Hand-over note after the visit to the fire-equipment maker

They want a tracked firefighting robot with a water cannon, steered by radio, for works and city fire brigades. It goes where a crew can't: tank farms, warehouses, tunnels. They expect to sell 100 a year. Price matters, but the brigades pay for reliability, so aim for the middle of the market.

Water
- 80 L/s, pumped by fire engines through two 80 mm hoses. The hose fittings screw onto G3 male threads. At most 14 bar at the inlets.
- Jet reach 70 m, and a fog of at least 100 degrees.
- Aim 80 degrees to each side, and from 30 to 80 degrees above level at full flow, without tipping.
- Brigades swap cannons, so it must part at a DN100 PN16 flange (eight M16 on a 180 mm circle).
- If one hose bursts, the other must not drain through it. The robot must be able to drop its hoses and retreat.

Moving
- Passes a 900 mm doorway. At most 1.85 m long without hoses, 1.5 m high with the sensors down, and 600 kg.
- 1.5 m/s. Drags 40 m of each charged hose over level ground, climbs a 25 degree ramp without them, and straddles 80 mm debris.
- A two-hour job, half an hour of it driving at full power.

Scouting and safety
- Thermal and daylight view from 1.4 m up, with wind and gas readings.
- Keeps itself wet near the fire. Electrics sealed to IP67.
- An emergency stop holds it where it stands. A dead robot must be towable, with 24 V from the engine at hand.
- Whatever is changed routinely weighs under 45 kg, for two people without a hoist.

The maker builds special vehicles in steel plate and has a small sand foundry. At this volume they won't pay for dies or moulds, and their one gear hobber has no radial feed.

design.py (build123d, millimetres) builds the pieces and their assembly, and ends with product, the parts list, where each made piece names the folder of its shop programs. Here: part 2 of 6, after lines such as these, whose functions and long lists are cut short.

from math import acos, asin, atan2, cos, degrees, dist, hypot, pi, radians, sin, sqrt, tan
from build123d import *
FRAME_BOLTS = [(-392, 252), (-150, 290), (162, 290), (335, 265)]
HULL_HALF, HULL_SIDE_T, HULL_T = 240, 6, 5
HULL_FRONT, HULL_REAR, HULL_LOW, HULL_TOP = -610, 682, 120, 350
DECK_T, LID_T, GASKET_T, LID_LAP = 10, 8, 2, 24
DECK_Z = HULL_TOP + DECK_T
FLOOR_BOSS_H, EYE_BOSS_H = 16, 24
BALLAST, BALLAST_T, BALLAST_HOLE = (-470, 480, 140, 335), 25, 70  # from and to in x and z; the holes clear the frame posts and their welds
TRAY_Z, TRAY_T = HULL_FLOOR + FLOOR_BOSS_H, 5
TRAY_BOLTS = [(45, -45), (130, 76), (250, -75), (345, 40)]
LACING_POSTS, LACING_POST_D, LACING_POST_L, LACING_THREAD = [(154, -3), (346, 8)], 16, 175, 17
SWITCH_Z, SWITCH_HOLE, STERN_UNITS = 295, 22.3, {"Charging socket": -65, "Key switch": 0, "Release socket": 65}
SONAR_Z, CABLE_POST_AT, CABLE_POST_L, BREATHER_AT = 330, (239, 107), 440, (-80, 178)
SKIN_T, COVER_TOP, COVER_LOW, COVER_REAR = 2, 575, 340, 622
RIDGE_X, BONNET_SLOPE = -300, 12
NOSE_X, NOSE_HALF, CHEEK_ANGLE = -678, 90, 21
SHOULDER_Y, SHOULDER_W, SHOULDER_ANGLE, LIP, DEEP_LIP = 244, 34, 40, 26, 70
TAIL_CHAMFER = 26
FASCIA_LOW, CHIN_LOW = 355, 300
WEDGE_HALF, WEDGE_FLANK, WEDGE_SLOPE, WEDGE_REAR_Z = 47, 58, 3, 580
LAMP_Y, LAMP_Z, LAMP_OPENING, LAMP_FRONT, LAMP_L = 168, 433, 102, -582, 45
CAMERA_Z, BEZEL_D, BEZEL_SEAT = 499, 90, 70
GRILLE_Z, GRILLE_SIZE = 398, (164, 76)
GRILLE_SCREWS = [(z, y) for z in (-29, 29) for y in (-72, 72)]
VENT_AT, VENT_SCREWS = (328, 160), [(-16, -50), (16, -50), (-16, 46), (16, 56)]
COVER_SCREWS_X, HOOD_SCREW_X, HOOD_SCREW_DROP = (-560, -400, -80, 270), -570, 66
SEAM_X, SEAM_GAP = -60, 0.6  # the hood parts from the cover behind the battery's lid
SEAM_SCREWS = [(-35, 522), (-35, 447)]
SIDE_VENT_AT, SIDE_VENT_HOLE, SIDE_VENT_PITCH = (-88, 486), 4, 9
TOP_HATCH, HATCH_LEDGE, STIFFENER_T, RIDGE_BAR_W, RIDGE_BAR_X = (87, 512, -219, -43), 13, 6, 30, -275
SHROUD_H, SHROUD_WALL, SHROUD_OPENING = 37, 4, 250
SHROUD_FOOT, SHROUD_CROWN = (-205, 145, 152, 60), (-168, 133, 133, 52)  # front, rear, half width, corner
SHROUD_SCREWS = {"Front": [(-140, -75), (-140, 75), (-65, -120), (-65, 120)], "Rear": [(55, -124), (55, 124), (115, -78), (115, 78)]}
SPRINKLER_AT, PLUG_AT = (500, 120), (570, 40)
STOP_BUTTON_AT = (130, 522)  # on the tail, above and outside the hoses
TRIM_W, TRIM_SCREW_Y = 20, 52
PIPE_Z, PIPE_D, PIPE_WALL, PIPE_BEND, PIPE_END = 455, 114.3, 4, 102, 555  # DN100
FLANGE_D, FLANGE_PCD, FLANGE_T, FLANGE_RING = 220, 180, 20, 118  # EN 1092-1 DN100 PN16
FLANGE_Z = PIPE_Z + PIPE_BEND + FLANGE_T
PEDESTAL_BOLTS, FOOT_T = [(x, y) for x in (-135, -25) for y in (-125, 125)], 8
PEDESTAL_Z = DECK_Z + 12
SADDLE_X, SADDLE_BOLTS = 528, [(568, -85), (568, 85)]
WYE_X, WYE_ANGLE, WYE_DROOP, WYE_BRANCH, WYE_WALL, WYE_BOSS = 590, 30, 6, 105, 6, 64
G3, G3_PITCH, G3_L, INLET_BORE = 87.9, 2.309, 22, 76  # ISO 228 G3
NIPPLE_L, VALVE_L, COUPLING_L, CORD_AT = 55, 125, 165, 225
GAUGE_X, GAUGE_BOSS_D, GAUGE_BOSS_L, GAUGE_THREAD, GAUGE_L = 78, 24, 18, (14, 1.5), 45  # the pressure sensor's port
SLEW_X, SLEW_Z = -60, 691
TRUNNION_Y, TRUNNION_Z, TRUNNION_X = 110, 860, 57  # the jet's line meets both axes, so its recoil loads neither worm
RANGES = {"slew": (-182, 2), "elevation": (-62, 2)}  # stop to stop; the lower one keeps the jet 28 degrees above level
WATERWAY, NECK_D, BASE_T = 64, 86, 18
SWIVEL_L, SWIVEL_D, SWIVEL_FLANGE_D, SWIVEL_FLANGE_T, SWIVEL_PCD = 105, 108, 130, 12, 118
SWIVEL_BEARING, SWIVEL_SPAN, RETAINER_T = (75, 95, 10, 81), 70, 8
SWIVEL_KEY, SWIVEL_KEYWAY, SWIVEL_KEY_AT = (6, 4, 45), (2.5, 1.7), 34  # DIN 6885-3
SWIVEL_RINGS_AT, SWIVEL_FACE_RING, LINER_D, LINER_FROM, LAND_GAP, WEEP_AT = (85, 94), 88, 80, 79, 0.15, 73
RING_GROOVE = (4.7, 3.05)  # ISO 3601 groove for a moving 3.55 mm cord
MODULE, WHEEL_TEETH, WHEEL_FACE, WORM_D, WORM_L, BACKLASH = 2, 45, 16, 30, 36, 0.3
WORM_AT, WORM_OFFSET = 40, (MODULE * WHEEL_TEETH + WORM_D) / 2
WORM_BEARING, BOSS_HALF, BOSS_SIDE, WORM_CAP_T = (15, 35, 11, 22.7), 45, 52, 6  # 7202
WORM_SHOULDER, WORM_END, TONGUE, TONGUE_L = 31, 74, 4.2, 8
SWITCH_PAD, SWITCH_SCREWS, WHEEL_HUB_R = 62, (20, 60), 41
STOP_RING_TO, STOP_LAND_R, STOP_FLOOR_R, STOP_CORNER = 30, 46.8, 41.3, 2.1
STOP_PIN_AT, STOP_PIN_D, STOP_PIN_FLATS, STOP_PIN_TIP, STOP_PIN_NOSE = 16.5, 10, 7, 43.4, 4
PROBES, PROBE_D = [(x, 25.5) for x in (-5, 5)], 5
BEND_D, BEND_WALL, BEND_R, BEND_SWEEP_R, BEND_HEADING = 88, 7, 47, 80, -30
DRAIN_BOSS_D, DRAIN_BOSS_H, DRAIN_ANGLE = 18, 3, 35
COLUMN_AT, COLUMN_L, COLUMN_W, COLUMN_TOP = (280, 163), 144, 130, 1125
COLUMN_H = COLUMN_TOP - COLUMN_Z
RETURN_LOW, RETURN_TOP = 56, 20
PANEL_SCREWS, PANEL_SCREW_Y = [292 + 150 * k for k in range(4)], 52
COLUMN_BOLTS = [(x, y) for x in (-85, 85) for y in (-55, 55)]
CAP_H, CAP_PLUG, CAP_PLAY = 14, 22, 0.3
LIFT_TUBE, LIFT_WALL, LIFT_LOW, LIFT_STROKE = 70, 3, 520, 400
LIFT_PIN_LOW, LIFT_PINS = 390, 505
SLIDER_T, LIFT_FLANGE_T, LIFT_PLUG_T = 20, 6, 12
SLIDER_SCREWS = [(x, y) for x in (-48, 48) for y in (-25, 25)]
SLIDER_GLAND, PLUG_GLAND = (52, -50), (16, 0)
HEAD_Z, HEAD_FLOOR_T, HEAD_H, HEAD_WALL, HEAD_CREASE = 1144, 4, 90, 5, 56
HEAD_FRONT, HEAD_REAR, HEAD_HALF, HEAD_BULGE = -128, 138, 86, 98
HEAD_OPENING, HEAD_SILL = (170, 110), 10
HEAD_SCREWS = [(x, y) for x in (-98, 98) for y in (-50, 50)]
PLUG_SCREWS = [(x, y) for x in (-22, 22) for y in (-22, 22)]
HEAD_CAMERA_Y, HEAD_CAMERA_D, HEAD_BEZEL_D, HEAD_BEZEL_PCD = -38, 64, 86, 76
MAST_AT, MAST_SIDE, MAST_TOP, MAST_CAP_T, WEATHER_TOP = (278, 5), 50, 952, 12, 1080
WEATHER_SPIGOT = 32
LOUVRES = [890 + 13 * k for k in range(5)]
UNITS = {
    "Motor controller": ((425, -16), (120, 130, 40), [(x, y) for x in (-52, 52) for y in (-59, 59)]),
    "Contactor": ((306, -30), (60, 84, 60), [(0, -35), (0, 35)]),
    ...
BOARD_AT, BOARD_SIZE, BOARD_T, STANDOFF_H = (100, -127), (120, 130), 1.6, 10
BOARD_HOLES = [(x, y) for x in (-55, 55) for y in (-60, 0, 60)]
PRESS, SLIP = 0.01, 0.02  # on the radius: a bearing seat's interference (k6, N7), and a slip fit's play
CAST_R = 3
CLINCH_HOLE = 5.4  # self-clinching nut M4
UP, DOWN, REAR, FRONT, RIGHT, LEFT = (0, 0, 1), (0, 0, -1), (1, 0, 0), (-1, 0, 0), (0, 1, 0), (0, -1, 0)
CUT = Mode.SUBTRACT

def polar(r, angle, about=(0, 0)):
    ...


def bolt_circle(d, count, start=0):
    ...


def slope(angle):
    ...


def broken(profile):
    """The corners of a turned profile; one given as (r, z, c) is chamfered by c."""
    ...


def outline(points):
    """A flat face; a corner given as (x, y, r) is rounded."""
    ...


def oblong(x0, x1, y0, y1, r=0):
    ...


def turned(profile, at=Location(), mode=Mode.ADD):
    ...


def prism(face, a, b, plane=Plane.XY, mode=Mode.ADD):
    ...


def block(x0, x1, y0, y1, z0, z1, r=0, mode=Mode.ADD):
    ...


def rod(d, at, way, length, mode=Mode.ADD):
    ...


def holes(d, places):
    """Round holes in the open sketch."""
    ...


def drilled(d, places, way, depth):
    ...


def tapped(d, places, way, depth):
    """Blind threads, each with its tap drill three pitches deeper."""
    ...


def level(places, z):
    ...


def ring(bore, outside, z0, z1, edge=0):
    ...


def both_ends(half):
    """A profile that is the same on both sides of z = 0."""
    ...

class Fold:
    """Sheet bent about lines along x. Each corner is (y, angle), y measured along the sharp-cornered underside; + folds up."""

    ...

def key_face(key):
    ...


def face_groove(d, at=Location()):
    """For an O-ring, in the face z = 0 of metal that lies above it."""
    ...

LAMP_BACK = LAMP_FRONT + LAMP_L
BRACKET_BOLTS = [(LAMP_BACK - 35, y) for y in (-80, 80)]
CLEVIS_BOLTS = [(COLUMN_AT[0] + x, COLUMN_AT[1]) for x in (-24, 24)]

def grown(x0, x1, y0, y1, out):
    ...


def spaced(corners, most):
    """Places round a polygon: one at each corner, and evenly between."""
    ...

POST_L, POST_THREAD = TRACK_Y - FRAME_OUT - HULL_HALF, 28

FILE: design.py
FRAME_POST, FLOOR_BOSS, EYE_BOSS = ring(0, 59, 0, POST_L, 1), ring(0, 29, 0, FLOOR_BOSS_H, 0.5), ring(0, 39, 0, EYE_BOSS_H, 1)


def make_frame_post():
    with BuildPart() as post:
        turned(FRAME_POST)
        tapped(12, [(0, 0, POST_L)], DOWN, POST_THREAD)
    return post.part


def make_ballast_plate():
    """Welded to the hull's side round the frame posts; holds the robot down under the jet's recoil."""
    with BuildPart() as plate:
        with BuildSketch():
            add(oblong(*BALLAST, 15))
            holes(BALLAST_HOLE, FRAME_BOLTS)
        extrude(amount=BALLAST_T)
    return plate.part


def make_floor_boss():
    with BuildPart() as boss:
        turned(FLOOR_BOSS)
        drilled(8, [(0, 0, 0)], UP, FLOOR_BOSS_H)
    return boss.part


def make_eye_boss():
    with BuildPart() as boss:
        turned(EYE_BOSS)
        drilled(12, [(0, 0, 0)], UP, EYE_BOSS_H)
    return boss.part


def make_tray():
    with BuildPart() as tray:
        with BuildSketch():
            add(outline([(*p, 6) for p in ((30, -196), (165, -196), (165, -135), (204, -135), (204, -90), (490, -90), (490, 56), (150, 56), (150, 90), (30, 90))]))
            holes(9, TRAY_BOLTS + LACING_POSTS)
            holes(5, [(at[0] + x, at[1] + y) for at, _, fixings in UNITS.values() for x, y in fixings])
            holes(3, [(BOARD_AT[0] + x, BOARD_AT[1] + y) for x, y in BOARD_HOLES])
        extrude(amount=TRAY_T)
    return tray.part


LACING_POST = ring(0, LACING_POST_D, 0, LACING_POST_L)


def make_lacing_post():
    with BuildPart() as post:
        turned(LACING_POST)
        tapped(8, [(0, 0, 0)], UP, LACING_THREAD)
    return post.part


def make_control_board():
    with BuildPart() as board:
        with BuildSketch():
            Rectangle(*BOARD_SIZE)
            holes(3.2, BOARD_HOLES)
        extrude(amount=BOARD_T)
    return board.part


LAMP_FOOT = 50
LAMP_FOLD = Fold(4, 4, [(LAMP_FOOT / 2 + 4, 90)])
NOSE_UNITS = [(-LAMP_Y, LAMP_Z), (LAMP_Y, LAMP_Z), (0, CAMERA_Z)]
BACK_SCREW = 20  # lamps and cameras have two M5 in their backs


def lamp_bracket_blank():
    up = lambda z: LAMP_FOLD.corners[0][0] + z - DECK_Z
    half = [(100, -LAMP_FOOT / 2, 5), (100, up(DECK_Z + 30), 5), (LAMP_Y + 34, up(LAMP_Z - 22), 5), (LAMP_Y + 34, up(LAMP_Z + 22), 5), (32, up(LAMP_Z + 22), 10), (32, up(CAMERA_Z + 18), 5)]
    with BuildSketch() as blank:
        add(LAMP_FOLD.outline(half + [(-x, y, r) for x, y, r in half[::-1]]))
        holes(9, [(y, x - LAMP_BACK + LAMP_FOOT / 2) for x, y in BRACKET_BOLTS])
        holes(20, LAMP_FOLD.places([(y, up(z)) for y, z in NOSE_UNITS]))
        holes(5.5, LAMP_FOLD.places([(y + k * BACK_SCREW, up(z)) for y, z in NOSE_UNITS for k in (-1, 1)]))
    return blank.sketch


def make_lamp_bracket():
    """Carries both headlamps and the nose camera behind the fascia."""
    with BuildPart() as bracket:
        add(LAMP_FOLD.bent(lamp_bracket_blank()))
    return bracket.part


# ======== Cover ========
UNDER_TOP, NOSE_IN = COVER_TOP - SKIN_T, NOSE_X + SKIN_T
LIP_Y = SHOULDER_Y + SHOULDER_W
SHOULDER_DROP = SHOULDER_W * sin(radians(SHOULDER_ANGLE))
TOP_FOLD = Fold(SKIN_T, SKIN_T, [(side * y, a) for y, a in ((LIP_Y, SHOULDER_ANGLE - 90), (SHOULDER_Y, -SHOULDER_ANGLE)) for side in (-1, 1)])
WALL_Y = HULL_HALF + SKIN_T
CORNER_X = NOSE_IN + (WALL_Y - NOSE_HALF) * slope(CHEEK_ANGLE)
TAIL_X, TAIL_Z = COVER_REAR - SKIN_T - TAIL_CHAMFER, UNDER_TOP - TAIL_CHAMFER


def under_bonnet(x):
    return UNDER_TOP + (x - RIDGE_X) * slope(BONNET_SLOPE)


def along_cheek(y):
    return NOSE_HALF + (y - NOSE_HALF) / cos(radians(CHEEK_ANGLE))


HOOD_SCREWS = [(HOOD_SCREW_X, under_bonnet(HOOD_SCREW_X) - HOOD_SCREW_DROP), *SEAM_SCREWS]
TOP_HATCH_SCREWS = spaced(grown(*TOP_HATCH, -8), 250)
TRIMS_X = [COLUMN_AT[0] + side * (COLUMN_L + TRIM_W + 1) / 2 for side in (-1, 1)]
TRIM_SCREWS = [(x, COLUMN_AT[1] + side * TRIM_SCREW_Y) for x in TRIMS_X for side in (-1, 1)]


def top_hatch(out):
    return outline([(*p, 8) for p in grown(*TOP_HATCH, out)])


def column_opening():
    x, y = COLUMN_AT
    return oblong(x - COLUMN_L / 2 - 3.5, x + COLUMN_L / 2 + 3.5, y - COLUMN_W / 2 - 1.5, y + COLUMN_W / 2 + 1.5, 3)


def make_top_hatch():
    # Lies flush over the service lid, which lifts straight out through it; it has a finger hole
    with BuildPart() as hatch:
        with BuildSketch():
            add(top_hatch(-0.6))
            holes(4.5, TOP_HATCH_SCREWS)
            holes(25, [(TOP_HATCH[1] - 40, sum(TOP_HATCH[2:]) / 2)])
        extrude(amount=SKIN_T)
    return hatch.part


def make_top_frame():
    # Under the top panel: it carries the mast and is the hatch's ledge
    front, rear, inner, step = TOP_HATCH[0] - 15, TOP_HATCH[1] + 15, TOP_HATCH[3] + 15, TRIMS_X[1] + 40
    with BuildPart() as plate:
        with BuildSketch():
            add(outline([(front, -HULL_HALF, 3), (rear, -HULL_HALF, 3), (rear, inner, 3), (step, inner, 10), (step, HULL_HALF, 3), (front, HULL_HALF, 3)]))
            add([top_hatch(-HATCH_LEDGE), column_opening(), oblong(TOP_HATCH[0] + HATCH_LEDGE, 175, -30, 205, 8)], mode=CUT)
            holes(36, [MAST_AT])
            holes(4, TOP_HATCH_SCREWS + TRIM_SCREWS)
        extrude(amount=STIFFENER_T)
    return plate.part


def make_ridge_bar():
    # Under the hood; its ends drop into notches in the side panels, so that the hood stays put unscrewed
    with BuildPart() as bar:
        Box(RIDGE_BAR_W, 2 * WALL_Y, STIFFENER_T)
    return bar.part


def make_hood_tab():
    # Hangs under the bonnet, and is screwed to a side panel
    rise, low = 20 * slope(BONNET_SLOPE), -HOOD_SCREW_DROP - 14
    with BuildPart() as tab:
        with BuildSketch():
            add(outline([(-20, -rise), (-20, low, 6), (20, low, 6), (20, rise)]))
            holes(6, [(0, -HOOD_SCREW_DROP)])
        extrude(amount=STIFFENER_T)
    return tab.part


def make_seam_tab():
    # Hangs under the hood's rear edge, and reaches back inside the side panel
    (x, high), (_, low) = SEAM_SCREWS
    with BuildPart() as tab:
        with BuildSketch():
            add(outline([(SEAM_X - 45, UNDER_TOP), (SEAM_X - 45, high + 20, 20), (x - 15, high - 10, 20), (x - 15, low - 15, 6), (x + 15, low - 15, 6), (x + 15, high + 12, 6), (SEAM_X - 5, UNDER_TOP - 18, 6), (SEAM_X - 5, UNDER_TOP)]))
            holes(6, SEAM_SCREWS)
        extrude(amount=STIFFENER_T)
    return tab.part


def make_column_trim():
    """Closes the gap by which the cover passes the column's screw heads."""
    with BuildPart() as trim:
        with BuildSketch():
            RectangleRounded(TRIM_W, COLUMN_W + 10, 3)
            holes(4.5, [(0, side * TRIM_SCREW_Y) for side in (-1, 1)])
        extrude(amount=SKIN_T)
    return trim.part


def hood_top_blank():
    rear = SEAM_X - SEAM_GAP
    with BuildSketch() as blank:
        add(TOP_FOLD.outline(both_ends([(RIDGE_X, SHOULDER_Y), (RIDGE_X, LIP_Y), (RIDGE_X, LIP_Y + LIP), (rear, LIP_Y + LIP), (rear, LIP_Y), (rear, SHOULDER_Y)])))
        holes(SHROUD_OPENING, [(SLEW_X, 0)])
        holes(5.5, [(SLEW_X + u, v) for u, v in SHROUD_SCREWS["Front"]])
    return blank.sketch


def make_hood_top():
    """The hood's level part, from the ridge back to the monitor."""
    with BuildPart() as panel:
        add(TOP_FOLD.bent(hood_top_blank()))
    return panel.part


def top_panel_blank():
    half = [(SEAM_X, SHOULDER_Y), (SEAM_X, LIP_Y), (SEAM_X, LIP_Y + LIP), (250, LIP_Y + LIP), (437, LIP_Y + DEEP_LIP), (COVER_REAR, LIP_Y + DEEP_LIP - 16, 4), (COVER_REAR - 4, LIP_Y), (TAIL_X, SHOULDER_Y)]
    with BuildSketch() as blank:
        add(TOP_FOLD.outline(both_ends(half)))
        holes(SHROUD_OPENING, [(SLEW_X, 0)])
        holes(5.5, [(SLEW_X + u, v) for u, v in SHROUD_SCREWS["Rear"]])
        add([column_opening(), top_hatch(0)], mode=CUT)
        holes(4.5, TRIM_SCREWS)
        holes(25, [MAST_AT])
        holes(36, [PLUG_AT])
        holes(20, [SPRINKLER_AT])
    return blank.sketch


def make_top_panel():
    """The level deck, with a chamfered shoulder whose lip deepens toward the tail."""
    with BuildPart() as panel:
        add(TOP_FOLD.bent(top_panel_blank()))
    return panel.part


def bonnet_blank():
    run = lambda x: (x - RIDGE_X) / cos(radians(BONNET_SLOPE))
    mitre = lambda drop: -drop * slope(BONNET_SLOPE)
    half = [(0, SHOULDER_Y), (mitre(SHOULDER_DROP + 1.5), LIP_Y), (mitre(SHOULDER_DROP + LIP + 0.5), LIP_Y + LIP), (run(CORNER_X + 14), LIP_Y + LIP - 10), (run(CORNER_X + 10), LIP_Y),
            (run(CORNER_X - 1), SHOULDER_Y), (run(NOSE_X + 2), NOSE_HALF + 5), (run(NOSE_IN + 1), NOSE_HALF + 5), (run(NOSE_IN + 1), 45), (run(LAMP_BACK + 90), 45, 10)]
    with BuildSketch() as blank:
        add(TOP_FOLD.outline(both_ends(half)))
    return blank.sketch


def make_bonnet():
    """Falls to the nose, and is slotted under the wedge for the camera."""
    with BuildPart() as bonnet:
        add(TOP_FOLD.bent(bonnet_blank()))
    return bonnet.part


WEDGE_FOLD = Fold(SKIN_T, SKIN_T, [(side * WEDGE_HALF, -WEDGE_FLANK) for side in (-1, 1)])
WEDGE_AT = Pos(RIDGE_X, 0, WEDGE_REAR_Z) * Rot(0, -WEDGE_SLOPE, 0)


def wedge_blank():
    def foot(x):
        p = (WEDGE_AT.inverse() * Pos(x, 0, under_bonnet(x) + SKIN_T / cos(radians(BONNET_SLOPE)))).position
        return p.X, WEDGE_HALF - p.Z / sin(radians(WEDGE_FLANK))
    front = NOSE_IN + 0.1
    with BuildSketch() as blank:
        add(WEDGE_FOLD.outline(both_ends([(0, WEDGE_HALF), foot(RIDGE_X - 1), foot(front), ((front - RIDGE_X) / cos(radians(WEDGE_SLOPE)), WEDGE_HALF)])))
    return blank.sketch


def make_wedge():
    """The dark spine over the nose camera."""
    with BuildPart() as wedge:
        add(WEDGE_FOLD.bent(wedge_blank()))
    return wedge.part


def make_wedge_face():
    low, top = under_bonnet(NOSE_X), WEDGE_REAR_Z + SKIN_T + (NOSE_IN - RIDGE_X) * slope(WEDGE_SLOPE)
    crown = WEDGE_HALF + SKIN_T * slope(WEDGE_FLANK / 2)
    foot = crown + (top - low) / slope(WEDGE_FLANK)
    with BuildPart() as face:
        with BuildSketch():
            add(outline(both_ends([(low, foot), (top, crown, 4)])))
            holes(BEZEL_SEAT, [(CAMERA_Z, 0)])
        extrude(amount=SKIN_T)
    return face.part


FASCIA_FOLD = Fold(SKIN_T, SKIN_T, [(side * NOSE_HALF, -CHEEK_ANGLE) for side in (-1, 1)])
CHIN_HALF = round(NOSE_HALF - SKIN_T * slope(CHEEK_ANGLE / 2), 2)
CHIN_FOLD = Fold(SKIN_T, SKIN_T, [(side * CHIN_HALF, -CHEEK_ANGLE) for side in (-1, 1)])


def fascia_blank():
    """x is the height."""
    end = along_cheek(WALL_Y)
    with BuildSketch() as blank:
        add(FASCIA_FOLD.outline(both_ends([(FASCIA_LOW, NOSE_HALF), (FASCIA_LOW, end), (under_bonnet(CORNER_X - SKIN_T), end), (under_bonnet(NOSE_X), NOSE_HALF)])))
        holes(BEZEL_SEAT, [(CAMERA_Z, 0)])
        holes(LAMP_OPENING + 2, FASCIA_FOLD.places([(LAMP_Z, side * along_cheek(LAMP_Y)) for side in (-1, 1)]))
        add(oblong(GRILLE_Z - 29, GRILLE_Z + 29, -63, 63, 3), mode=CUT)
        holes(CLINCH_HOLE, [(GRILLE_Z + z, y) for z, y in GRILLE_SCREWS])
        add([oblong(452, 472 + 7 * k, side * (59 + 9 * k) - 2, side * (59 + 9 * k) + 2, 1) for k in range(3) for side in (-1, 1)], mode=CUT)
    return blank.sketch


def make_fascia():
    with BuildPart() as fascia:
        add(FASCIA_FOLD.bent(fascia_blank()))
    return fascia.part


def chin_blank():
    z, y = VENT_AT
    with BuildSketch() as blank:
        add(CHIN_FOLD.outline(both_ends([(CHIN_LOW, CHIN_HALF), (CHIN_LOW + 4, 216, 3), (FASCIA_LOW + 9, 236), (FASCIA_LOW + 9, CHIN_HALF)])))
        add(oblong(SONAR_Z - 18, SONAR_Z + 18, -45, 45, 3), mode=CUT)
        for side in (-1, 1):
            add(CHIN_FOLD.outline([(z + u, side * (y + v), 3) for u, v in ((-16, -34), (16, -24), (16, 30), (-16, 20))]), mode=CUT)
            holes(CLINCH_HOLE, CHIN_FOLD.places([(z + u, side * (y + v)) for u, v in VENT_SCREWS]))
    return blank.sketch


def make_chin():
    with BuildPart() as chin:
        add(CHIN_FOLD.bent(chin_blank()))
    return chin.part


def make_vent_plate():
    with BuildPart() as plate:
        with BuildSketch():
            add(outline([(-23, -60, 2), (24, -60, 2), (24, 70, 2), (-23, 55, 2)]))
            add([outline([(-15, y - 9, 1), (15, y + 2, 1), (15, y + 9, 1), (-15, y - 2, 1)]) for y in (-20, -2, 16)], mode=CUT)
            holes(4.5, VENT_SCREWS)
        extrude(amount=SKIN_T)
    return plate.part


def make_grille():
    with BuildPart() as grille:
        with BuildSketch():
            RectangleRounded(*GRILLE_SIZE[::-1], 3)
            with GridLocations(0, 18, 1, 7):
                SlotOverall(54, 8, mode=CUT)
            holes(4.5, GRILLE_SCREWS)
        extrude(amount=SKIN_T)
    return grille.part


CHIN_BAR = (20, 120, 12)


def make_chin_bar():
    with BuildPart() as bar:
        Box(*CHIN_BAR)
    return bar.part


def make_lamp_mask():
    """The five-sided black surround of a headlamp; x is up, y outward."""
    with BuildPart() as mask:
        with BuildSketch():
            add(outline([(-67, -79, 2), (23, -79, 2), (65, 33, 2), (41, 77, 2), (-67, 77, 2)]))
            holes(LAMP_OPENING, [(0, 0)])
        extrude(amount=SKIN_T)
    return mask.part


TUNNEL_D = 110
TUNNEL_L = round(LAMP_FRONT - 2 - NOSE_IN - (LAMP_Y - NOSE_HALF) * slope(CHEEK_ANGLE), 2)


def make_lamp_tunnel():
    """Mitred to the cheek."""
    with BuildPart() as tunnel:
        turned(ring(TUNNEL_D - 2 * SKIN_T, TUNNEL_D, 0, 2 * TUNNEL_L))
        split(bisect_by=Plane((0, 0, TUNNEL_L), z_dir=(slope(CHEEK_ANGLE), 0, 1)), keep=Keep.BOTTOM)
    return tunnel.part


CAMERA_BEZEL = [(24, -SKIN_T), (BEZEL_SEAT / 2 - 0.15, -SKIN_T, 0.3), (BEZEL_SEAT / 2 - 0.15, 0), (BEZEL_D / 2 - 0.5, 0, 0.3), (BEZEL_D / 2 - 0.5, 4), (36, 9), (28, 9), (24, 3)]


def make_camera_bezel():
    with BuildPart() as bezel:
        turned(CAMERA_BEZEL)
    return bezel.part


def side_panel(vents=()):
    with BuildPart() as panel:
        with BuildSketch():
            add(outline([(CORNER_X, FASCIA_LOW), (CORNER_X + 15, COVER_LOW), (COVER_REAR - SKIN_T, COVER_LOW, 3), (COVER_REAR - SKIN_T, TAIL_Z, 4), (TAIL_X, UNDER_TOP), (RIDGE_X, UNDER_TOP), (CORNER_X, under_bonnet(CORNER_X))]))
            holes(6.6, [(x, HULL_TOP + DECK_T / 2) for x in COVER_SCREWS_X])
            holes(7, HOOD_SCREWS)
            holes(SIDE_VENT_HOLE, vents)
            with Locations((RIDGE_BAR_X, UNDER_TOP)):
                Rectangle(RIDGE_BAR_W + 0.6, 2 * STIFFENER_T + 0.6, mode=CUT)
        extrude(amount=SKIN_T)
    return panel.part


def make_side_panel():
    return side_panel()


def make_vented_side_panel():
    """The right side has a round patch of holes."""
    return side_panel([SIDE_VENT_AT, *[polar(n * SIDE_VENT_PITCH, 60 * k / n, SIDE_VENT_AT) for n in (1, 2, 3) for k in range(6 * n)]])


TAIL_FOLD = Fold(SKIN_T, SKIN_T, [(TAIL_Z - PIPE_Z - 70, -45)])


def tail_panel_blank():
    """Notched to drop over the inlet manifold; y = 0 lies 70 above the pipe's axis."""
    low = DECK_Z + 1 - PIPE_Z - 70
    with BuildSketch() as blank:
        add(oblong(-WALL_Y, WALL_Y, low, TAIL_FOLD.flat(TAIL_FOLD.corners[0][0] + TAIL_CHAMFER * sqrt(2))))
        add(oblong(-80, 80, low - 50, -12, 30), mode=CUT)
        holes(SWITCH_HOLE, [(STOP_BUTTON_AT[0], STOP_BUTTON_AT[1] - PIPE_Z - 70)])
    return blank.sketch


def make_tail_panel():
    with BuildPart() as panel:
        add(TAIL_FOLD.bent(tail_panel_blank()))
    return panel.part


def shroud_body(inset=0, low=0):
    def octagon(z):
        x0, x1, y, c = (a + (b - a) * z / SHROUD_H for a, b in zip(SHROUD_FOOT, SHROUD_CROWN))
        x0, x1, y, c = x0 + 1.4 * inset, x1 - 1.1 * inset, y - 1.1 * inset, c - 0.6 * inset
        return Pos(0, 0, z) * outline(both_ends([(x0, y - c), (x0 + c, y), (x1 - c, y), (x1, y - c)])).outer_wire()
    body = Solid.make_loft([octagon(low - 2 * CAST_R - 2), octagon(SHROUD_H - inset)], ruled=True)
    return body.fillet(CAST_R, body.edges()).split(Plane.XY.offset(low))


def shroud_casting():
    with BuildPart() as shroud:
        add(shroud_body())
        add(shroud_body(SHROUD_WALL, -1), mode=CUT)
        for place in sum(SHROUD_SCREWS.values(), []):
            turned([(0, 0), (5.5, 0), (7, SHROUD_H - 1), (0, SHROUD_H - 1)], Pos(*place))
        turned([(0, SHROUD_H - SHROUD_WALL - 0.5), (SHROUD_OPENING / 2 + 0.2, SHROUD_H - SHROUD_WALL - 0.5), (SHROUD_OPENING / 2, SHROUD_H), (0, SHROUD_H)], mode=CUT)
    return shroud.part


SHROUD_ENDS = {"Front": Plane((SEAM_X - SLEW_X - SEAM_GAP, 0, 0), z_dir=(-1, 0, -slope(1.2))), "Rear": Plane((SEAM_X - SLEW_X, 0, 0), z_dir=(1, 0, -slope(1.2)))}


def shroud_half(half):
    """The faceted collar round the monitor's flange parts on the hood's seam."""
    with BuildPart() as shroud:
        add(shroud_casting())
        split(bisect_by=SHROUD_ENDS[half])
        tapped(5, level(SHROUD_SCREWS[half], 0), UP, 12)
    return shroud.part


def make_front_shroud():
    return shroud_half("Front")


def make_rear_shroud():
    return shroud_half("Rear")


# ======== Pipework ========
PIPE_FROM = SLEW_X + PIPE_BEND
SPRAY_D, SPRAY_WALL, SPRAY_BEND, SPRAY_FROM, SPRAY_TOP = 16, 3, 35, 52, COVER_TOP + 13 - PIPE_Z
RISER_FLANGE = ring(PIPE_D - 2 * PIPE_WALL, FLANGE_D, -FLANGE_T, 0, 0.5)
INLET_NIPPLE = [(INLET_BORE / 2, 0), (G3 / 2, 0, 1), (G3 / 2, NIPPLE_L, 1.5), (INLET_BORE / 2, NIPPLE_L, 0.5)]


def make_main_pipe():
    with BuildPart() as pipe:
        rod(PIPE_D, (PIPE_FROM, 0, 0), REAR, PIPE_END)
        drilled(PIPE_D - 2 * PIPE_WALL, [(PIPE_FROM, 0, 0)], REAR, PIPE_END)
        split(bisect_by=Plane((PIPE_END, 0, 0), z_dir=(1, 0, -slope(WYE_DROOP))), keep=Keep.BOTTOM)  # the inlets point a little down
        drilled(SPRAY_D, [(SPRINKLER_AT[0], PIPE_D / 2, 0)], LEFT, 10)
        drilled(GAUGE_BOSS_D, [(GAUGE_X, -PIPE_D / 2, 0)], RIGHT, 10)
    return pipe.part


GAUGE_BOSS = ring(0, GAUGE_BOSS_D - 0.1, 0, GAUGE_BOSS_L, 0.5)


def make_gauge_boss():
    with BuildPart() as boss:
        turned(GAUGE_BOSS)
        drilled(GAUGE_THREAD[0], [(0, 0, 0)], UP, GAUGE_BOSS_L)
    return boss.part


def quarter_bend(d, radius, angle=90):
    """A round bar that leaves the origin along +z and bends toward +x."""
    return Solid.revolve(Rot(0, 0, 90) * Face(Wire.make_circle(d / 2)), angle, Axis((radius, 0, 0), RIGHT))


def make_spray_pipe():
    """Feeds the cooling sprinkler from the main."""
    y = SPRINKLER_AT[1]
    with BuildPart() as pipe:
        for d, mode in ((SPRAY_D, Mode.ADD), (SPRAY_D - 2 * SPRAY_WALL, CUT)):
            rod(d, (0, SPRAY_FROM, 0), RIGHT, y - SPRAY_BEND - SPRAY_FROM, mode)
            add(Plane((0, y - SPRAY_BEND, 0), x_dir=UP, z_dir=RIGHT) * quarter_bend(d, SPRAY_BEND), mode=mode)
            rod(d, (0, y, SPRAY_BEND), UP, SPRAY_TOP - SPRAY_BEND, mode)
    return pipe.part


def make_riser_flange():
    with BuildPart() as flange:
        turned(RISER_FLANGE)
        drilled(16, level(bolt_circle(FLANGE_PCD, 8, 22.5), 0), DOWN, FLANGE_T)
    return flange.part


def make_inlet_nipple():
    with BuildPart() as nipple:
        turned(INLET_NIPPLE)
    return nipple.part


def branch(side):
    """z runs out along one inlet."""
    return Rot(0, 0, side * WYE_ANGLE) * Rot(0, 90, 0)


def wye_body(wall, past=0):
    trunk = PIPE_D / 2 - PIPE_WALL + wall
    with BuildPart() as wye:
        add(Rot(0, 90, 0) * Solid.make_sphere(trunk + 1, angle1=-30))
        for at, r, length in ((Rot(0, -90, 0), trunk, WYE_X - PIPE_END), *[(branch(side), INLET_BORE / 2 + wall, WYE_BRANCH) for side in (-1, 1)]):
            turned([(0, 0), (r, 0), (r, length + past - wall / 3), (r - wall, length + past), (0, length + past + past / 2)], at)  # ends bevelled for the weld
        if wall:
            turned([(0, -WYE_BOSS), (14, -WYE_BOSS), (22, -51), (0, -51)])
    return wye.part


def make_inlet_wye():
    with BuildPart() as wye:
        add(wye_body(WYE_WALL))
        add(wye_body(0, 1), mode=CUT)
        drilled(12, [(0, 0, -WYE_BOSS)], UP, 14)  # drain
    return wye.part


STAY_D, STAY_L = 8, 64

STAY_X = SLEW_X + (FLANGE_D + STAY_D) / 2


def make_cable_stay():
    """The monitor's two feed cables are tied to it, below their slewing loop."""
    with BuildPart() as stay:
        rod(STAY_D, (0, 0, 0), UP, STAY_L)
    return stay.part


PEDESTAL_FOLD = Fold(6, 9, [(-78, 90), (78, 90)])
PEDESTAL_H = FLANGE_Z - FLANGE_T - PEDESTAL_Z
SADDLE_FOLD = Fold(6, 9, [(-30, 90)])


def pedestal_blank():
    with BuildSketch() as blank:
        add(oblong(0, PEDESTAL_H, PEDESTAL_FOLD.flat(-193), PEDESTAL_FOLD.flat(193)))
    return blank.sketch


def make_pedestal():
    """Takes the jet's recoil from the flange to the deck."""
    with BuildPart() as pedestal:
        add(PEDESTAL_FOLD.bent(pedestal_blank()))
    return pedestal.part


def make_pedestal_foot():
    with BuildPart() as foot:
        with BuildSketch():
            add(oblong(-155, -5, -145, 145, 10))
            holes(12, PEDESTAL_BOLTS)
        extrude(amount=PEDESTAL_Z - DECK_Z)
    return foot.part


def saddle_blank():
    axis = SADDLE_FOLD.flat(-30 - (PIPE_Z - DECK_Z))
    with BuildSketch() as blank:
        add(oblong(-105, 105, axis + 12, 30, 6))
        holes(PIPE_D + 0.2, [(0, axis)])
        holes(32, [(0, WYE_X - SADDLE_X - 36)])  # clears the drain valve
        holes(12, [(y, x - SADDLE_X - 30) for x, y in SADDLE_BOLTS])
    return blank.sketch


def make_saddle():
    with BuildPart() as saddle:
        add(SADDLE_FOLD.bent(saddle_blank()))
    return saddle.part


# ======== Sensor column, head and mast ========
COLUMN_FOLD = Fold(SKIN_T, SKIN_T, [(-COLUMN_L / 2, 90), (COLUMN_L / 2, 90)])
INNER_L, INNER_W = COLUMN_L / 2 - SKIN_T, COLUMN_W / 2 - SKIN_T
LIFT_TOP = HEAD_Z - HEAD_FLOOR_T


def column_blank(front):
    """x is the height. The front return tapers; the rear one meets its fellow. front: the sign of y there."""
    c = COLUMN_L / 2
    screw = c + COLUMN_W / 2 - PANEL_SCREW_Y
    with BuildSketch() as blank:
        add(COLUMN_FOLD.outline([(0, front * (c + RETURN_LOW)), (COLUMN_H, front * (c + RETURN_TOP)), (COLUMN_H, -front * (c + COLUMN_W / 2)), (0, -front * (c + COLUMN_W / 2))]))
        holes(4.5, COLUMN_FOLD.places([*[(z, front * screw) for z in PANEL_SCREWS], (PANEL_SCREWS[-1], -front * screw)]))
    return blank.sketch


def make_column_left_half():
    with BuildPart() as half:
        add(COLUMN_FOLD.bent(column_blank(-1)))
    return half.part


def make_column_right_half():
    with BuildPart() as half:
        add(make_column_left_half())
        mirror(about=Plane.XZ, mode=Mode.REPLACE)
    return half.part


def make_column_panel():
    """The black front, behind the tapered returns."""
    with BuildPart() as panel:
        with BuildSketch():
            add(oblong(4, COLUMN_H, 3 - INNER_W, INNER_W - 3, 2))
            holes(CLINCH_HOLE, [(z, side * PANEL_SCREW_Y) for z in PANEL_SCREWS[:-1] for side in (-1, 1)])
            holes(4.5, [(PANEL_SCREWS[-1], y) for y in (-PANEL_SCREW_Y, -15, 15, PANEL_SCREW_Y)])
        extrude(amount=SKIN_T)
    return panel.part


def make_column_foot():
    with BuildPart() as foot:
        with BuildSketch():
            RectangleRounded(196, 150, 6)
            RectangleRounded(2 * INNER_L, 2 * INNER_W, SKIN_T, mode=CUT)
            holes(9, COLUMN_BOLTS)
        extrude(amount=FOOT_T)
    return foot.part


def guide_face(play):
    return oblong(SKIN_T + play - INNER_L, INNER_L - play, play - INNER_W, INNER_W - play, 4)


CAP_BORE, TUBE_CORNER = LIFT_TUBE / 2 + 0.4, 6


def make_column_cap():
    """Plugs the column and guides the lift tube."""
    z = PANEL_SCREWS[-1] - COLUMN_H
    with BuildPart() as cap:
        block(-COLUMN_L / 2, COLUMN_L / 2, -COLUMN_W / 2, COLUMN_W / 2, 0, CAP_H, 4)
        prism(guide_face(CAP_PLAY), -CAP_PLUG, 0)
        block(-CAP_BORE, CAP_BORE, -CAP_BORE, CAP_BORE, -CAP_PLUG, CAP_H, TUBE_CORNER + 0.2, CUT)
        tapped(4, [(SKIN_T + CAP_PLAY - INNER_L, y, z) for y in (-PANEL_SCREW_Y, -15, 15, PANEL_SCREW_Y)], REAR, 16)
        tapped(4, [(INNER_L - CAP_PLAY, y, z) for y in (-PANEL_SCREW_Y, PANEL_SCREW_Y)], FRONT, 16)
    return cap.part


def make_lift_tube():
    inner = LIFT_TUBE - 2 * LIFT_WALL
    with BuildPart() as tube:
        with BuildSketch():
            RectangleRounded(LIFT_TUBE, LIFT_TUBE, TUBE_CORNER)
            RectangleRounded(inner, inner, TUBE_CORNER - LIFT_WALL, mode=CUT)
        extrude(amount=LIFT_TOP - LIFT_LOW)
        drilled(8, [(0, -LIFT_TUBE / 2, LIFT_PIN_LOW + LIFT_PINS - LIFT_LOW)], RIGHT, LIFT_TUBE)
    return tube.part


def make_lift_plug():
    # Welded into the tube's top; carries the head
    side = LIFT_TUBE - 2 * LIFT_WALL - 0.2
    with BuildPart() as plug:
        with BuildSketch():
            RectangleRounded(side, side, TUBE_CORNER - LIFT_WALL)
            holes(16, [PLUG_GLAND])
            holes(6, PLUG_SCREWS)
        extrude(amount=LIFT_PLUG_T)
    return plug.part


def make_lift_flange():
    with BuildPart() as flange:
        with BuildSketch():
            RectangleRounded(116, 76, 5)
            RectangleRounded(62, 62, 4, mode=CUT)
            holes(6, SLIDER_SCREWS)
        extrude(amount=LIFT_FLANGE_T)
    return flange.part


def make_slider():
    # Guides the tube's foot in the column; its notches pass the cable's standing leg and the panel's nuts
    with BuildPart() as slider:
        with BuildSketch():
            add(guide_face(0.6))
            RectangleRounded(62, 62, 4, mode=CUT)
            add([oblong(-80, -34, -80, -36, 5), oblong(-80, -61, 44, 80, 5)], mode=CUT)
            holes(6.6, SLIDER_SCREWS)
            holes(16, [SLIDER_GLAND])
        extrude(amount=SLIDER_T)
    return slider.part


CLEVIS = (64, 40, LIFT_PIN_LOW - DECK_Z + 14, 20.4, 8, 24)  # length, width, height, gap, foot, cheek


def make_lift_clevis():
    length, width, height, gap, foot, cheek = CLEVIS
    with BuildPart() as clevis:
        block(-length / 2, length / 2, -width / 2, width / 2, 0, foot)
        block(-cheek / 2, cheek / 2, -width / 2, width / 2, 0, height)
        block(-cheek, cheek, -gap / 2, gap / 2, foot, height, mode=CUT)
        drilled(9, [(x - COLUMN_AT[0], 0, 0) for x, _ in CLEVIS_BOLTS], UP, foot)
        drilled(8, [(0, -width / 2, LIFT_PIN_LOW - DECK_Z)], RIGHT, width)
    return clevis.part


def head_facets():
    """Three points of each facet, anticlockwise from outside: the sides bulge to a point on the crease."""
    mid, peak = (HEAD_FRONT + HEAD_REAR) / 2, HEAD_CREASE
    tip, front, rear = (mid, HEAD_BULGE, peak), (HEAD_FRONT, HEAD_HALF, peak), (HEAD_REAR, HEAD_HALF, peak)
    front_top, rear_top = (HEAD_FRONT, HEAD_HALF - 3, HEAD_H - 2), (HEAD_REAR, HEAD_HALF - 3, HEAD_H - 2)
    side = [(tip, front, front_top), (tip, rear_top, rear), (tip, front_top, rear_top), (tip, (HEAD_FRONT, HEAD_HALF - 8, 0), front), (tip, rear, (HEAD_REAR, HEAD_HALF - 8, 0)),
            ((0, HEAD_HALF - 3, HEAD_H - 9), (0, HEAD_HALF - 14, HEAD_H), (1, HEAD_HALF - 14, HEAD_H))]
    tail = [((HEAD_REAR - a, 0, z0), (HEAD_REAR - a, 1, z0), (HEAD_REAR - b, 0, z1)) for a, z0, b, z1 in ((0, peak, 2, HEAD_H), (2, 28, 0, peak), (22, 0, 2, 28))]
    return side + [tuple((x, -y, z) for x, y, z in facet[::-1]) for facet in side] + tail


def head_body(inset, front, low):
    over = 0 if inset else 15  # the outer front and underside are milled, and stay sharp
    with BuildPart() as body:
        block(front - over, HEAD_REAR + 10, -HEAD_BULGE - 10, HEAD_BULGE + 10, low - over, HEAD_H - inset)
        for a, b, c in (map(Vector, facet) for facet in head_facets()):
            split(bisect_by=Plane(a, z_dir=(b - a).cross(c - a)).offset(-inset), keep=Keep.BOTTOM)
        fillet(body.edges(), CAST_R)
        if over:
            split(bisect_by=Plane.YZ.offset(front))
            split(bisect_by=Plane.XY.offset(low))
    return body.part


HEAD_BEZEL_SCREWS = [polar(HEAD_BEZEL_PCD / 2, 45 + 90 * k, (HEAD_CAMERA_Y, HEAD_H / 2)) for k in range(4)]


def make_sensor_head():
    length, width = HEAD_OPENING
    with BuildPart() as head:
        add(head_body(0, HEAD_FRONT, 0))
        add(head_body(HEAD_WALL, HEAD_FRONT + HEAD_WALL + 1, HEAD_SILL), mode=CUT)
        block(-length / 2, length / 2, -width / 2, width / 2, 0, HEAD_SILL, 10, CUT)
        drilled(6, level(HEAD_SCREWS, 0), UP, HEAD_SILL)
        drilled(HEAD_CAMERA_D + 0.4, [(HEAD_FRONT, HEAD_CAMERA_Y, HEAD_H / 2)], REAR, HEAD_WALL + 1)
        drilled(3, [(HEAD_FRONT, *p) for p in HEAD_BEZEL_SCREWS], REAR, HEAD_WALL + 1)
    return head.part


def make_head_floor():
    with BuildPart() as floor:
        with BuildSketch():
            RectangleRounded(216, 130, 8)
            holes(26, [PLUG_GLAND])
            holes(6.6, HEAD_SCREWS + PLUG_SCREWS)
        extrude(amount=HEAD_FLOOR_T)
    return floor.part


LOUVRE = (30, 6)


def make_mast():
    """Its louvres let air reach the gas probe."""
    with BuildPart() as mast:
        with BuildSketch():
            RectangleRounded(MAST_SIDE, MAST_SIDE, 4)
            RectangleRounded(MAST_SIDE - 4, MAST_SIDE - 4, 2, mode=CUT)
        extrude(amount=MAST_TOP - COVER_TOP)
        with BuildSketch(Plane.XZ):
            with Locations(*[(0, z - COVER_TOP) for z in LOUVRES]):
                SlotOverall(*LOUVRE)
        extrude(amount=MAST_SIDE, both=True, mode=CUT)
    return mast.part


def make_mast_cap():
    """The sensor is plugged in above it, slid in without turning and held by a set screw."""
    with BuildPart() as cap:
        with BuildSketch():
            RectangleRounded(MAST_SIDE, MAST_SIDE, 4)
            holes(WEATHER_SPIGOT + 0.3, [(0, 0)])
        extrude(amount=MAST_CAP_T)
        drilled(5, [(MAST_SIDE / 2, 0, MAST_CAP_T / 2)], FRONT, 12)
    return cap.part


# ======== Monitor ========
SEAT_R, SPIGOT_END, CLIP_T = SWIVEL_BEARING[0] / 2, SWIVEL_L - 2, 2.5
CLIP_END = SWIVEL_SPAN + CLIP_T + 0.15
RETAINER_SCREWS = [polar(SWIVEL_PCD / 2, a) for a in (-120, -60, 0, 60, 120)]
BOSS_HOLES = [(u, v) for u in (-19, 19) for v in (-19, 19)]
FLANGE_SCREWS, FLANGE_DOWELS = bolt_circle(SWIVEL_PCD, 12), bolt_circle(SWIVEL_PCD, 2, 15)
BEND_SCREWS = [polar(SWIVEL_PCD / 2, a) for a in range(-120, 121, 30)]
BEND_STUDS = [polar(SWIVEL_PCD / 2, a) for a in (-150, 150)]  # under the pipe, where only a nut goes in
BOSS_BACK = WORM_OFFSET + BOSS_SIDE / 2 - 1
PLATE_SCREWS = [(x, WORM_AT + z) for x in (-15, 15) for z in (-17, 17)]
WORM_BORE = WORM_BEARING[1] - 2 * PRESS
GREASE_AT = (0, -BOSS_BACK, WORM_AT - 6)
SWITCH_HOLES = list(zip((-17, 17), SWITCH_SCREWS))


def groove(land, floor, z, width):
    return [(land, z), (floor, z), (floor, z + width), (land, z + width)]


def spigot(z):
    # A swivel's inner half from its neck on, with the first bearing at z: its press seat, a slip seat for all that follows, circlip groove, two seals
    land = SEAT_R - LAND_GAP
    half = [(NECK_D / 2, -2), (SEAT_R + 3, -2), (SEAT_R + 3, 0), (SEAT_R + PRESS, 0), (SEAT_R + PRESS, SWIVEL_BEARING[2] - 1), (SEAT_R - SLIP, SWIVEL_BEARING[2]), (SEAT_R - SLIP, SWIVEL_SPAN),
            (36, SWIVEL_SPAN), (36, CLIP_END), (land, CLIP_END), *[p for at in SWIVEL_RINGS_AT for p in groove(land, SEAT_R - RING_GROOVE[1], at, RING_GROOVE[0])], (land, SPIGOT_END, 1), (WATERWAY / 2, SPIGOT_END)]
    return [(p[0], p[1] + z, *p[2:]) for p in half]


def spigot_keyway(at):
    add(at * (Plane.YZ.offset(SEAT_R - SWIVEL_KEYWAY[0]) * Pos(0, SWIVEL_KEY_AT) * Solid.extrude(key_face(SWIVEL_KEY), (0, 0, 5))), mode=CUT)


BASE_H = SLEW_Z - FLANGE_Z
BASE_NECK = [(62, BASE_T), (NECK_D / 2 + 1.5, BASE_T + 26)]
BASE_BORE = [(WATERWAY / 2, 50), (PIPE_D / 2 - PIPE_WALL, 0)]
MONITOR_BASE = [(FLANGE_D / 2, 0, 1), (FLANGE_D / 2, BASE_T, 1), *BASE_NECK, *spigot(BASE_H), *BASE_BORE]
MIST_SEAT = (56.6, 0, BASE_T + 8)  # on the cone, inside the shroud
MIST_PORTS, MIST_DEPTH = [Rot(0, 0, a) * Pos(MIST_SEAT) * Rot(0, 56, 0) for a in (-45, 45)], 17


def make_monitor_base():
    with BuildPart() as base:
        turned(MONITOR_BASE)
        face_groove(FLANGE_RING)
        drilled(18, level(bolt_circle(FLANGE_PCD, 8, 22.5), 0), UP, BASE_T)
        spigot_keyway(Pos(0, 0, BASE_H))
        for port in MIST_PORTS:
            turned(ring(0, 10, -MIST_DEPTH, 1), port, CUT)  # M10 x 1
    return base.part


HOUSING_BORE = [(LINER_D / 2, SWIVEL_L, 0.5), (LINER_D / 2, LINER_FROM), (SEAT_R + 1.2, LINER_FROM), (SEAT_R + 1.2, SWIVEL_SPAN + 6), (44.5, SWIVEL_SPAN + 6), (44.5, SWIVEL_SPAN),
                (SWIVEL_BEARING[1] / 2 + SLIP, SWIVEL_SPAN), (SWIVEL_BEARING[1] / 2 + SLIP, 0, 0.5)]  # it slides over both outer rings
SEAL_LINER = [(SEAT_R + 1, LINER_FROM), (LINER_D / 2 - SLIP, LINER_FROM, 0.3), (LINER_D / 2 - SLIP, SWIVEL_L), (SEAT_R, SWIVEL_L, 0.3), (SEAT_R, LINER_FROM + 3)]
HOUSING_SKIN = [(SWIVEL_FLANGE_D / 2, SWIVEL_FLANGE_T), (SWIVEL_D / 2 + 1.5, SWIVEL_FLANGE_T + 1), (SWIVEL_D / 2, SWIVEL_FLANGE_T + 3),
                (SWIVEL_D / 2, SWIVEL_L - SWIVEL_FLANGE_T - 3), (SWIVEL_D / 2 + 1.5, SWIVEL_L - SWIVEL_FLANGE_T - 1), (SWIVEL_FLANGE_D / 2, SWIVEL_L - SWIVEL_FLANGE_T)]


def housing_bosses(stock=2):
    """The worm's box behind and the switch's pad in front as cast, both drafted from x = 0."""
    with BuildPart() as bosses:
        turned(ring(100, SWIVEL_FLANGE_D, SWIVEL_FLANGE_T - 1, 2 * SWIVEL_FLANGE_T))
        gusset = both_ends([(-100, BOSS_HALF + stock), (18 - WORM_OFFSET, BOSS_HALF + stock), (20 - WORM_OFFSET, BOSS_HALF), (23 - WORM_OFFSET, BOSS_HALF), (24 - WORM_OFFSET, 10)])
        prism(outline([(x, y) for y, x in gusset]), 0, SWIVEL_L, mode=Mode.INTERSECT)
        with BuildSketch(Plane.YZ):
            with Locations((-WORM_OFFSET - stock / 2, WORM_AT)):
                RectangleRounded(BOSS_SIDE + 2 + stock, BOSS_SIDE + 2, 10)
        extrude(amount=BOSS_HALF + stock, both=True, taper=1.5)
        with BuildSketch(Plane.YZ):
            add(oblong(40, SWITCH_PAD + 2 + stock, SWITCH_SCREWS[0] - 14, SWITCH_SCREWS[1] + 8, 3))
        extrude(amount=22, both=True, taper=1.5)
    return bosses.part


def make_swivel_housing():
    """The same for slew and elevation."""
    with BuildPart() as housing:
        turned([(0, 0), (SWIVEL_FLANGE_D / 2, 0), *HOUSING_SKIN, (SWIVEL_FLANGE_D / 2, SWIVEL_L), (0, SWIVEL_L)])
        add(housing_bosses())
        turned([(0, 0), (0, SWIVEL_L), *broken([(60, SWIVEL_L), *HOUSING_BORE, (60, 0)])[1:-1]], mode=CUT)
        block(-50, 50, -100, -BOSS_BACK, 0, SWIVEL_L, mode=CUT)
        block(-50, 50, SWITCH_PAD, 100, 0, SWITCH_SCREWS[1] + 12, mode=CUT)
        drilled(WORM_BORE, [(-BOSS_HALF, -WORM_OFFSET, WORM_AT)], REAR, 2 * BOSS_HALF)
        for end in (-1, 1):
            block(*sorted((end * BOSS_HALF, end * 70)), -100, BOSS_SIDE / 2 - WORM_OFFSET, SWIVEL_FLANGE_T + 2, WORM_AT + BOSS_SIDE / 2 + 2, mode=CUT)
            tapped(4, [(end * BOSS_HALF, u - WORM_OFFSET, WORM_AT + v) for u, v in BOSS_HOLES], (-end, 0, 0), 8)
        face_groove(SWIVEL_FACE_RING, Pos(0, 0, SWIVEL_L) * Rot(180, 0, 0))
        tapped(6, level(RETAINER_SCREWS, 0), UP, SWIVEL_FLANGE_T + 2)
        tapped(6, level(FLANGE_SCREWS, SWIVEL_L), DOWN, SWIVEL_FLANGE_T + 2)
        tapped(5, [(x, -BOSS_BACK, z) for x, z in PLATE_SCREWS], RIGHT, 9)
        drilled(6, [GREASE_AT], RIGHT, BOSS_BACK - WORM_OFFSET)
        tapped(4, [(x, SWITCH_PAD, z) for x, z in SWITCH_HOLES], LEFT, 7)
        drilled(STOP_PIN_D, [(0, SWITCH_PAD, STOP_PIN_AT)], LEFT, 20)
        drilled(PROBE_D + 0.2, [(x, SWITCH_PAD, z) for x, z in PROBES], LEFT, 20)
        drilled(5, level(FLANGE_DOWELS, SWIVEL_L), DOWN, SWIVEL_FLANGE_T + 2)
        drilled(3, [(SWIVEL_D / 2, 0, WEEP_AT)], FRONT, 12)  # drains what passes the seals
    return housing.part


def make_seal_liner():
    # The stainless bore that the swivel's O-rings run in
    with BuildPart() as liner:
        turned(SEAL_LINER)
    return liner.part


STOP_RING = [(SEAT_R + 0.05, SWIVEL_BEARING[2], 0.5), (WHEEL_HUB_R - 0.5, SWIVEL_BEARING[2]), (WHEEL_HUB_R - 0.5, SWIVEL_BEARING[2] + 1), (STOP_LAND_R, SWIVEL_BEARING[2] + 1),
             (STOP_LAND_R, STOP_RING_TO, 1.5), (SEAT_R + 0.05, STOP_RING_TO, 0.5)]


def stop_gap(axis):
    """The sector in which the housing's pin travels; its ends lie flat on the pin."""
    first, last = sorted(90 + (a if axis == "slew" else -a) for a in RANGES[axis])
    half, far = STOP_PIN_FLATS / 2, STOP_LAND_R + 8
    arc = lambda r: [polar(r, a) for a in (first - degrees(asin(half / r)), (first + last) / 2, last + degrees(asin(half / r)))]
    floor, rim = arc(STOP_FLOOR_R), arc(far)
    gap = Face(Wire([Edge.make_three_point_arc(*rim), Edge.make_line(rim[2], floor[2]), Edge.make_three_point_arc(*floor[::-1]), Edge.make_line(floor[0], rim[0])]))
    return gap.fillet_2d(STOP_CORNER, gap.vertices())


def stop_ring(axis):
    # Keyed beside the worm wheel. Each end of its gap trips a probe, and 2 degrees later meets the pin
    with BuildPart() as stop:
        turned(STOP_RING)
        prism(stop_gap(axis), 0, STOP_RING_TO, mode=CUT)
        block(0, SEAT_R + SWIVEL_KEYWAY[1], -SWIVEL_KEY[0] / 2, SWIVEL_KEY[0] / 2, 0, STOP_RING_TO, mode=CUT)
    return stop.part


def make_slew_stop_ring():
    return stop_ring("slew")


def make_elevation_stop_ring():
    return stop_ring("elevation")


STOP_PIN = ring(0, STOP_PIN_D - 2 * SLIP, 0, SWITCH_PAD - STOP_PIN_TIP, 0.3)


def make_stop_pin():
    # The limit switch's plate covers it
    with BuildPart() as pin:
        turned(STOP_PIN)
        for side in (-1, 1):
            block(*sorted((side * STOP_PIN_FLATS / 2, side * STOP_PIN_D)), -STOP_PIN_D, STOP_PIN_D, 0, STOP_PIN_NOSE, mode=CUT)
    return pin.part


def make_retainer():
    """Holds the swivel's bearings in against the water's thrust."""
    with BuildPart() as retainer:
        with BuildSketch(Plane.XY.offset(-RETAINER_T)):
            Circle(SWIVEL_FLANGE_D / 2)
            holes(NECK_D + 4, [(0, 0)])
            holes(6.6, RETAINER_SCREWS)
        extrude(amount=RETAINER_T)
    return retainer.part


WHEEL_R = MODULE * WHEEL_TEETH / 2
TEETH_FROM, TEETH_TO = WORM_AT - WHEEL_FACE / 2, WORM_AT + WHEEL_FACE / 2
RIM_R, THROAT_R, ROOT_CLEARANCE = SWIVEL_BEARING[1] / 2 - 0.2, WORM_D / 2 - MODULE, 0.35 * MODULE  # the rim passes through the bearings' seat
WORM_WHEEL = [(SEAT_R, STOP_RING_TO, 0.5), (WHEEL_HUB_R, STOP_RING_TO, 0.6), (WHEEL_HUB_R, TEETH_FROM), (RIM_R, TEETH_FROM), (RIM_R, TEETH_TO), (WHEEL_HUB_R, TEETH_TO),
              (WHEEL_HUB_R, SWIVEL_SPAN - SWIVEL_BEARING[2], 0.6), (SEAT_R, SWIVEL_SPAN - SWIVEL_BEARING[2], 0.5)]


def wheel_flank(side, z):
    """A flank as the worm generates it, z from the middle of the face: (radius, angle) at the root and at three points up to the rim."""
    rise, deepest, points = MODULE / 2, sqrt((WORM_TIP + 0.5) ** 2 - z ** 2), []
    for y in (deepest, (deepest + THROAT_R) / 2, THROAT_R - 0.2):  # from the worm's axis
        r = hypot(y, z)
        along = side * (worm_gap(r) - BACKLASH) / 2 + rise * atan2(z, y)
        contact = (WORM_D / 2 - y) / (side * slope(20) * y / r - rise * z / r ** 2)
        points.append((hypot(contact, WORM_OFFSET - y), degrees(atan2(contact, WORM_OFFSET - y) + (along - contact) / WHEEL_R)))
    return [(WORM_OFFSET - sqrt((WORM_TIP + ROOT_CLEARANCE) ** 2 - z ** 2), points[0][1]), *points]


def wheel_teeth(z):
    pitch, edges = 360 / WHEEL_TEETH, []
    flank = lambda side, k: [polar(r, angle + k * pitch) for r, angle in wheel_flank(side, z)]
    for k in range(WHEEL_TEETH):
        rising, falling = flank(-1, k), flank(1, k)[::-1]
        edges += [Edge.make_line(*rising[:2]), Edge.make_three_point_arc(*rising[1:]), Edge.make_line(rising[3], falling[0]),
                  Edge.make_three_point_arc(*falling[:3]), Edge.make_line(*falling[2:]), Edge.make_line(falling[3], flank(-1, k + 1)[0])]
    return Pos(0, 0, WORM_AT + z) * Wire(edges)


def make_worm_wheel():
    # Throated: the teeth wrap round the worm and bear along lines across the whole face
    with BuildPart() as wheel:
        add(Solid.make_loft([wheel_teeth(k * WHEEL_FACE / 2) for k in (-1, 0, 1)]))
        turned(ring(2 * SEAT_R + 2, 2 * RIM_R, 0, SWIVEL_SPAN), mode=Mode.INTERSECT)
        with Locations((0, 0, WORM_AT)):
            Torus(WORM_OFFSET, THROAT_R, mode=CUT)
        turned(WORM_WHEEL[:2] + WORM_WHEEL[-2:])
        block(0, SEAT_R + SWIVEL_KEYWAY[1], -SWIVEL_KEY[0] / 2, SWIVEL_KEY[0] / 2, 0, SWIVEL_SPAN, mode=CUT)
    return wheel.part


WORM_TIP, WORM_ROOT, WORM_NECK, WORM_LEAD = WORM_D / 2 + MODULE, WORM_D / 2 - 1.25 * MODULE, 10.5, pi * MODULE
WORM_TAIL, WORM_SEAT = WORM_SHOULDER + WORM_BEARING[2], WORM_BEARING[0] / 2 + PRESS / 2
WORM = [(0, -WORM_END), (6 - SLIP, -WORM_END, 0.5), (6 - SLIP, -BOSS_HALF - WORM_CAP_T - 1), (WORM_SEAT, -BOSS_HALF - WORM_CAP_T - 1, 0.5), (WORM_SEAT, -WORM_SHOULDER), (WORM_NECK, -WORM_SHOULDER), (WORM_NECK, -WORM_L / 2), (WORM_TIP, -WORM_L / 2),
        (WORM_TIP, WORM_L / 2), (WORM_NECK, WORM_L / 2), (WORM_NECK, WORM_SHOULDER), (WORM_SEAT, WORM_SHOULDER), (WORM_SEAT, WORM_TAIL, 0.5), (0, WORM_TAIL)]
SET_SCREW_AT, WORM_FLAT = 7, 5
WORM_SCREW = -BOSS_HALF - WORM_CAP_T - 1 - SET_SCREW_AT


def worm_gap(r):
    return WORM_LEAD / 2 + 2 * (r - WORM_D / 2) * slope(20)


def make_worm():
    # One right-hand start, hardened, self-locking. A slot takes the motor's tongue, a flat the handwheel's screw
    out, turns = WORM_TIP + 0.5, 4
    section = Plane.XZ * outline(both_ends([(WORM_ROOT, worm_gap(WORM_ROOT) / 2), (out, worm_gap(out) / 2)]))
    groove = Solid.sweep(section, Wire([Edge.make_helix(WORM_LEAD, WORM_LEAD, WORM_D / 2)]), is_frenet=True)
    with BuildPart() as worm:
        turned(WORM, Rot(0, 0, 90))
        for k in range(-turns, turns):
            add(Pos(0, 0, k * WORM_LEAD) * groove, mode=CUT, clean=False)
        block(-10, 10, -TONGUE / 2, TONGUE / 2, WORM_TAIL - TONGUE_L, WORM_TAIL, mode=CUT)
        block(WORM_FLAT, 10, -10, 10, WORM_SCREW - 4, WORM_SCREW + 4, mode=CUT)
    return worm.part


WORM_SEAL = (15, 24, 5)
WORM_CAP = [(7.7, -2), (14, -2), (15, -3), (WORM_BEARING[1] / 2 - 0.1, -3, 0.4), (WORM_BEARING[1] / 2 - 0.1, 0), (34, 0), (34, WORM_CAP_T),
            (WORM_SEAL[1] / 2, WORM_CAP_T, 0.5), (WORM_SEAL[1] / 2, WORM_CAP_T - WORM_SEAL[2]), (7.7, WORM_CAP_T - WORM_SEAL[2])]
CAP_HALF = 24.5


def make_worm_cap():
    with BuildPart() as cap:
        turned(WORM_CAP)
        block(-CAP_HALF, CAP_HALF, -CAP_HALF, CAP_HALF, -3, WORM_CAP_T, 5, Mode.INTERSECT)
        drilled(4.5, level(BOSS_HOLES, 0), UP, WORM_CAP_T)
    return cap.part


def handwheel_profile(d, reach):
    return [(6, 0, 0.5), (13, 0, 0.5), (13, reach - 11), (d / 2, reach - 9, 2), (d / 2, reach, 2), (d / 2 - 8, reach), (d / 2 - 11, reach - 4), (6, reach - 4, 0.5)]


SLEW_KNOB, ELEVATION_HANDWHEEL = handwheel_profile(54, 26), handwheel_profile(86, 40)


def scallops(profile):
    """The six hollows of a star grip: their diameter and places."""
    d = 2 * max(p[0] for p in profile)
    return round(0.36 * d), bolt_circle(1.1 * d, 6)


def handwheel(profile):
    d, places = scallops(profile)
    with BuildPart() as wheel:
        turned(profile)
        drilled(d, level(places, 0), UP, max(p[1] for p in profile))
        drilled(5, [(13, 0, SET_SCREW_AT)], FRONT, 10)
    return wheel.part


def make_slew_knob():
    return handwheel(SLEW_KNOB)


def make_elevation_handwheel():
    return handwheel(ELEVATION_HANDWHEEL)


BEND_DROP, BEND_END = TRUNNION_Z - SLEW_Z - SWIVEL_L, TRUNNION_X + SWIVEL_L
BEND_NECK = BEND_DROP - BEND_R
BEND_DRAIN = Pos(*polar(BEND_R, DRAIN_ANGLE, (BEND_END + BEND_NECK, TRUNNION_Y - BEND_R)), -BEND_D / 2 - DRAIN_BOSS_H)
DRAIN_BOSS = [(0, 0), (DRAIN_BOSS_D / 2, 0), (DRAIN_BOSS_D / 2 + 3, BEND_WALL), (0, BEND_WALL)]
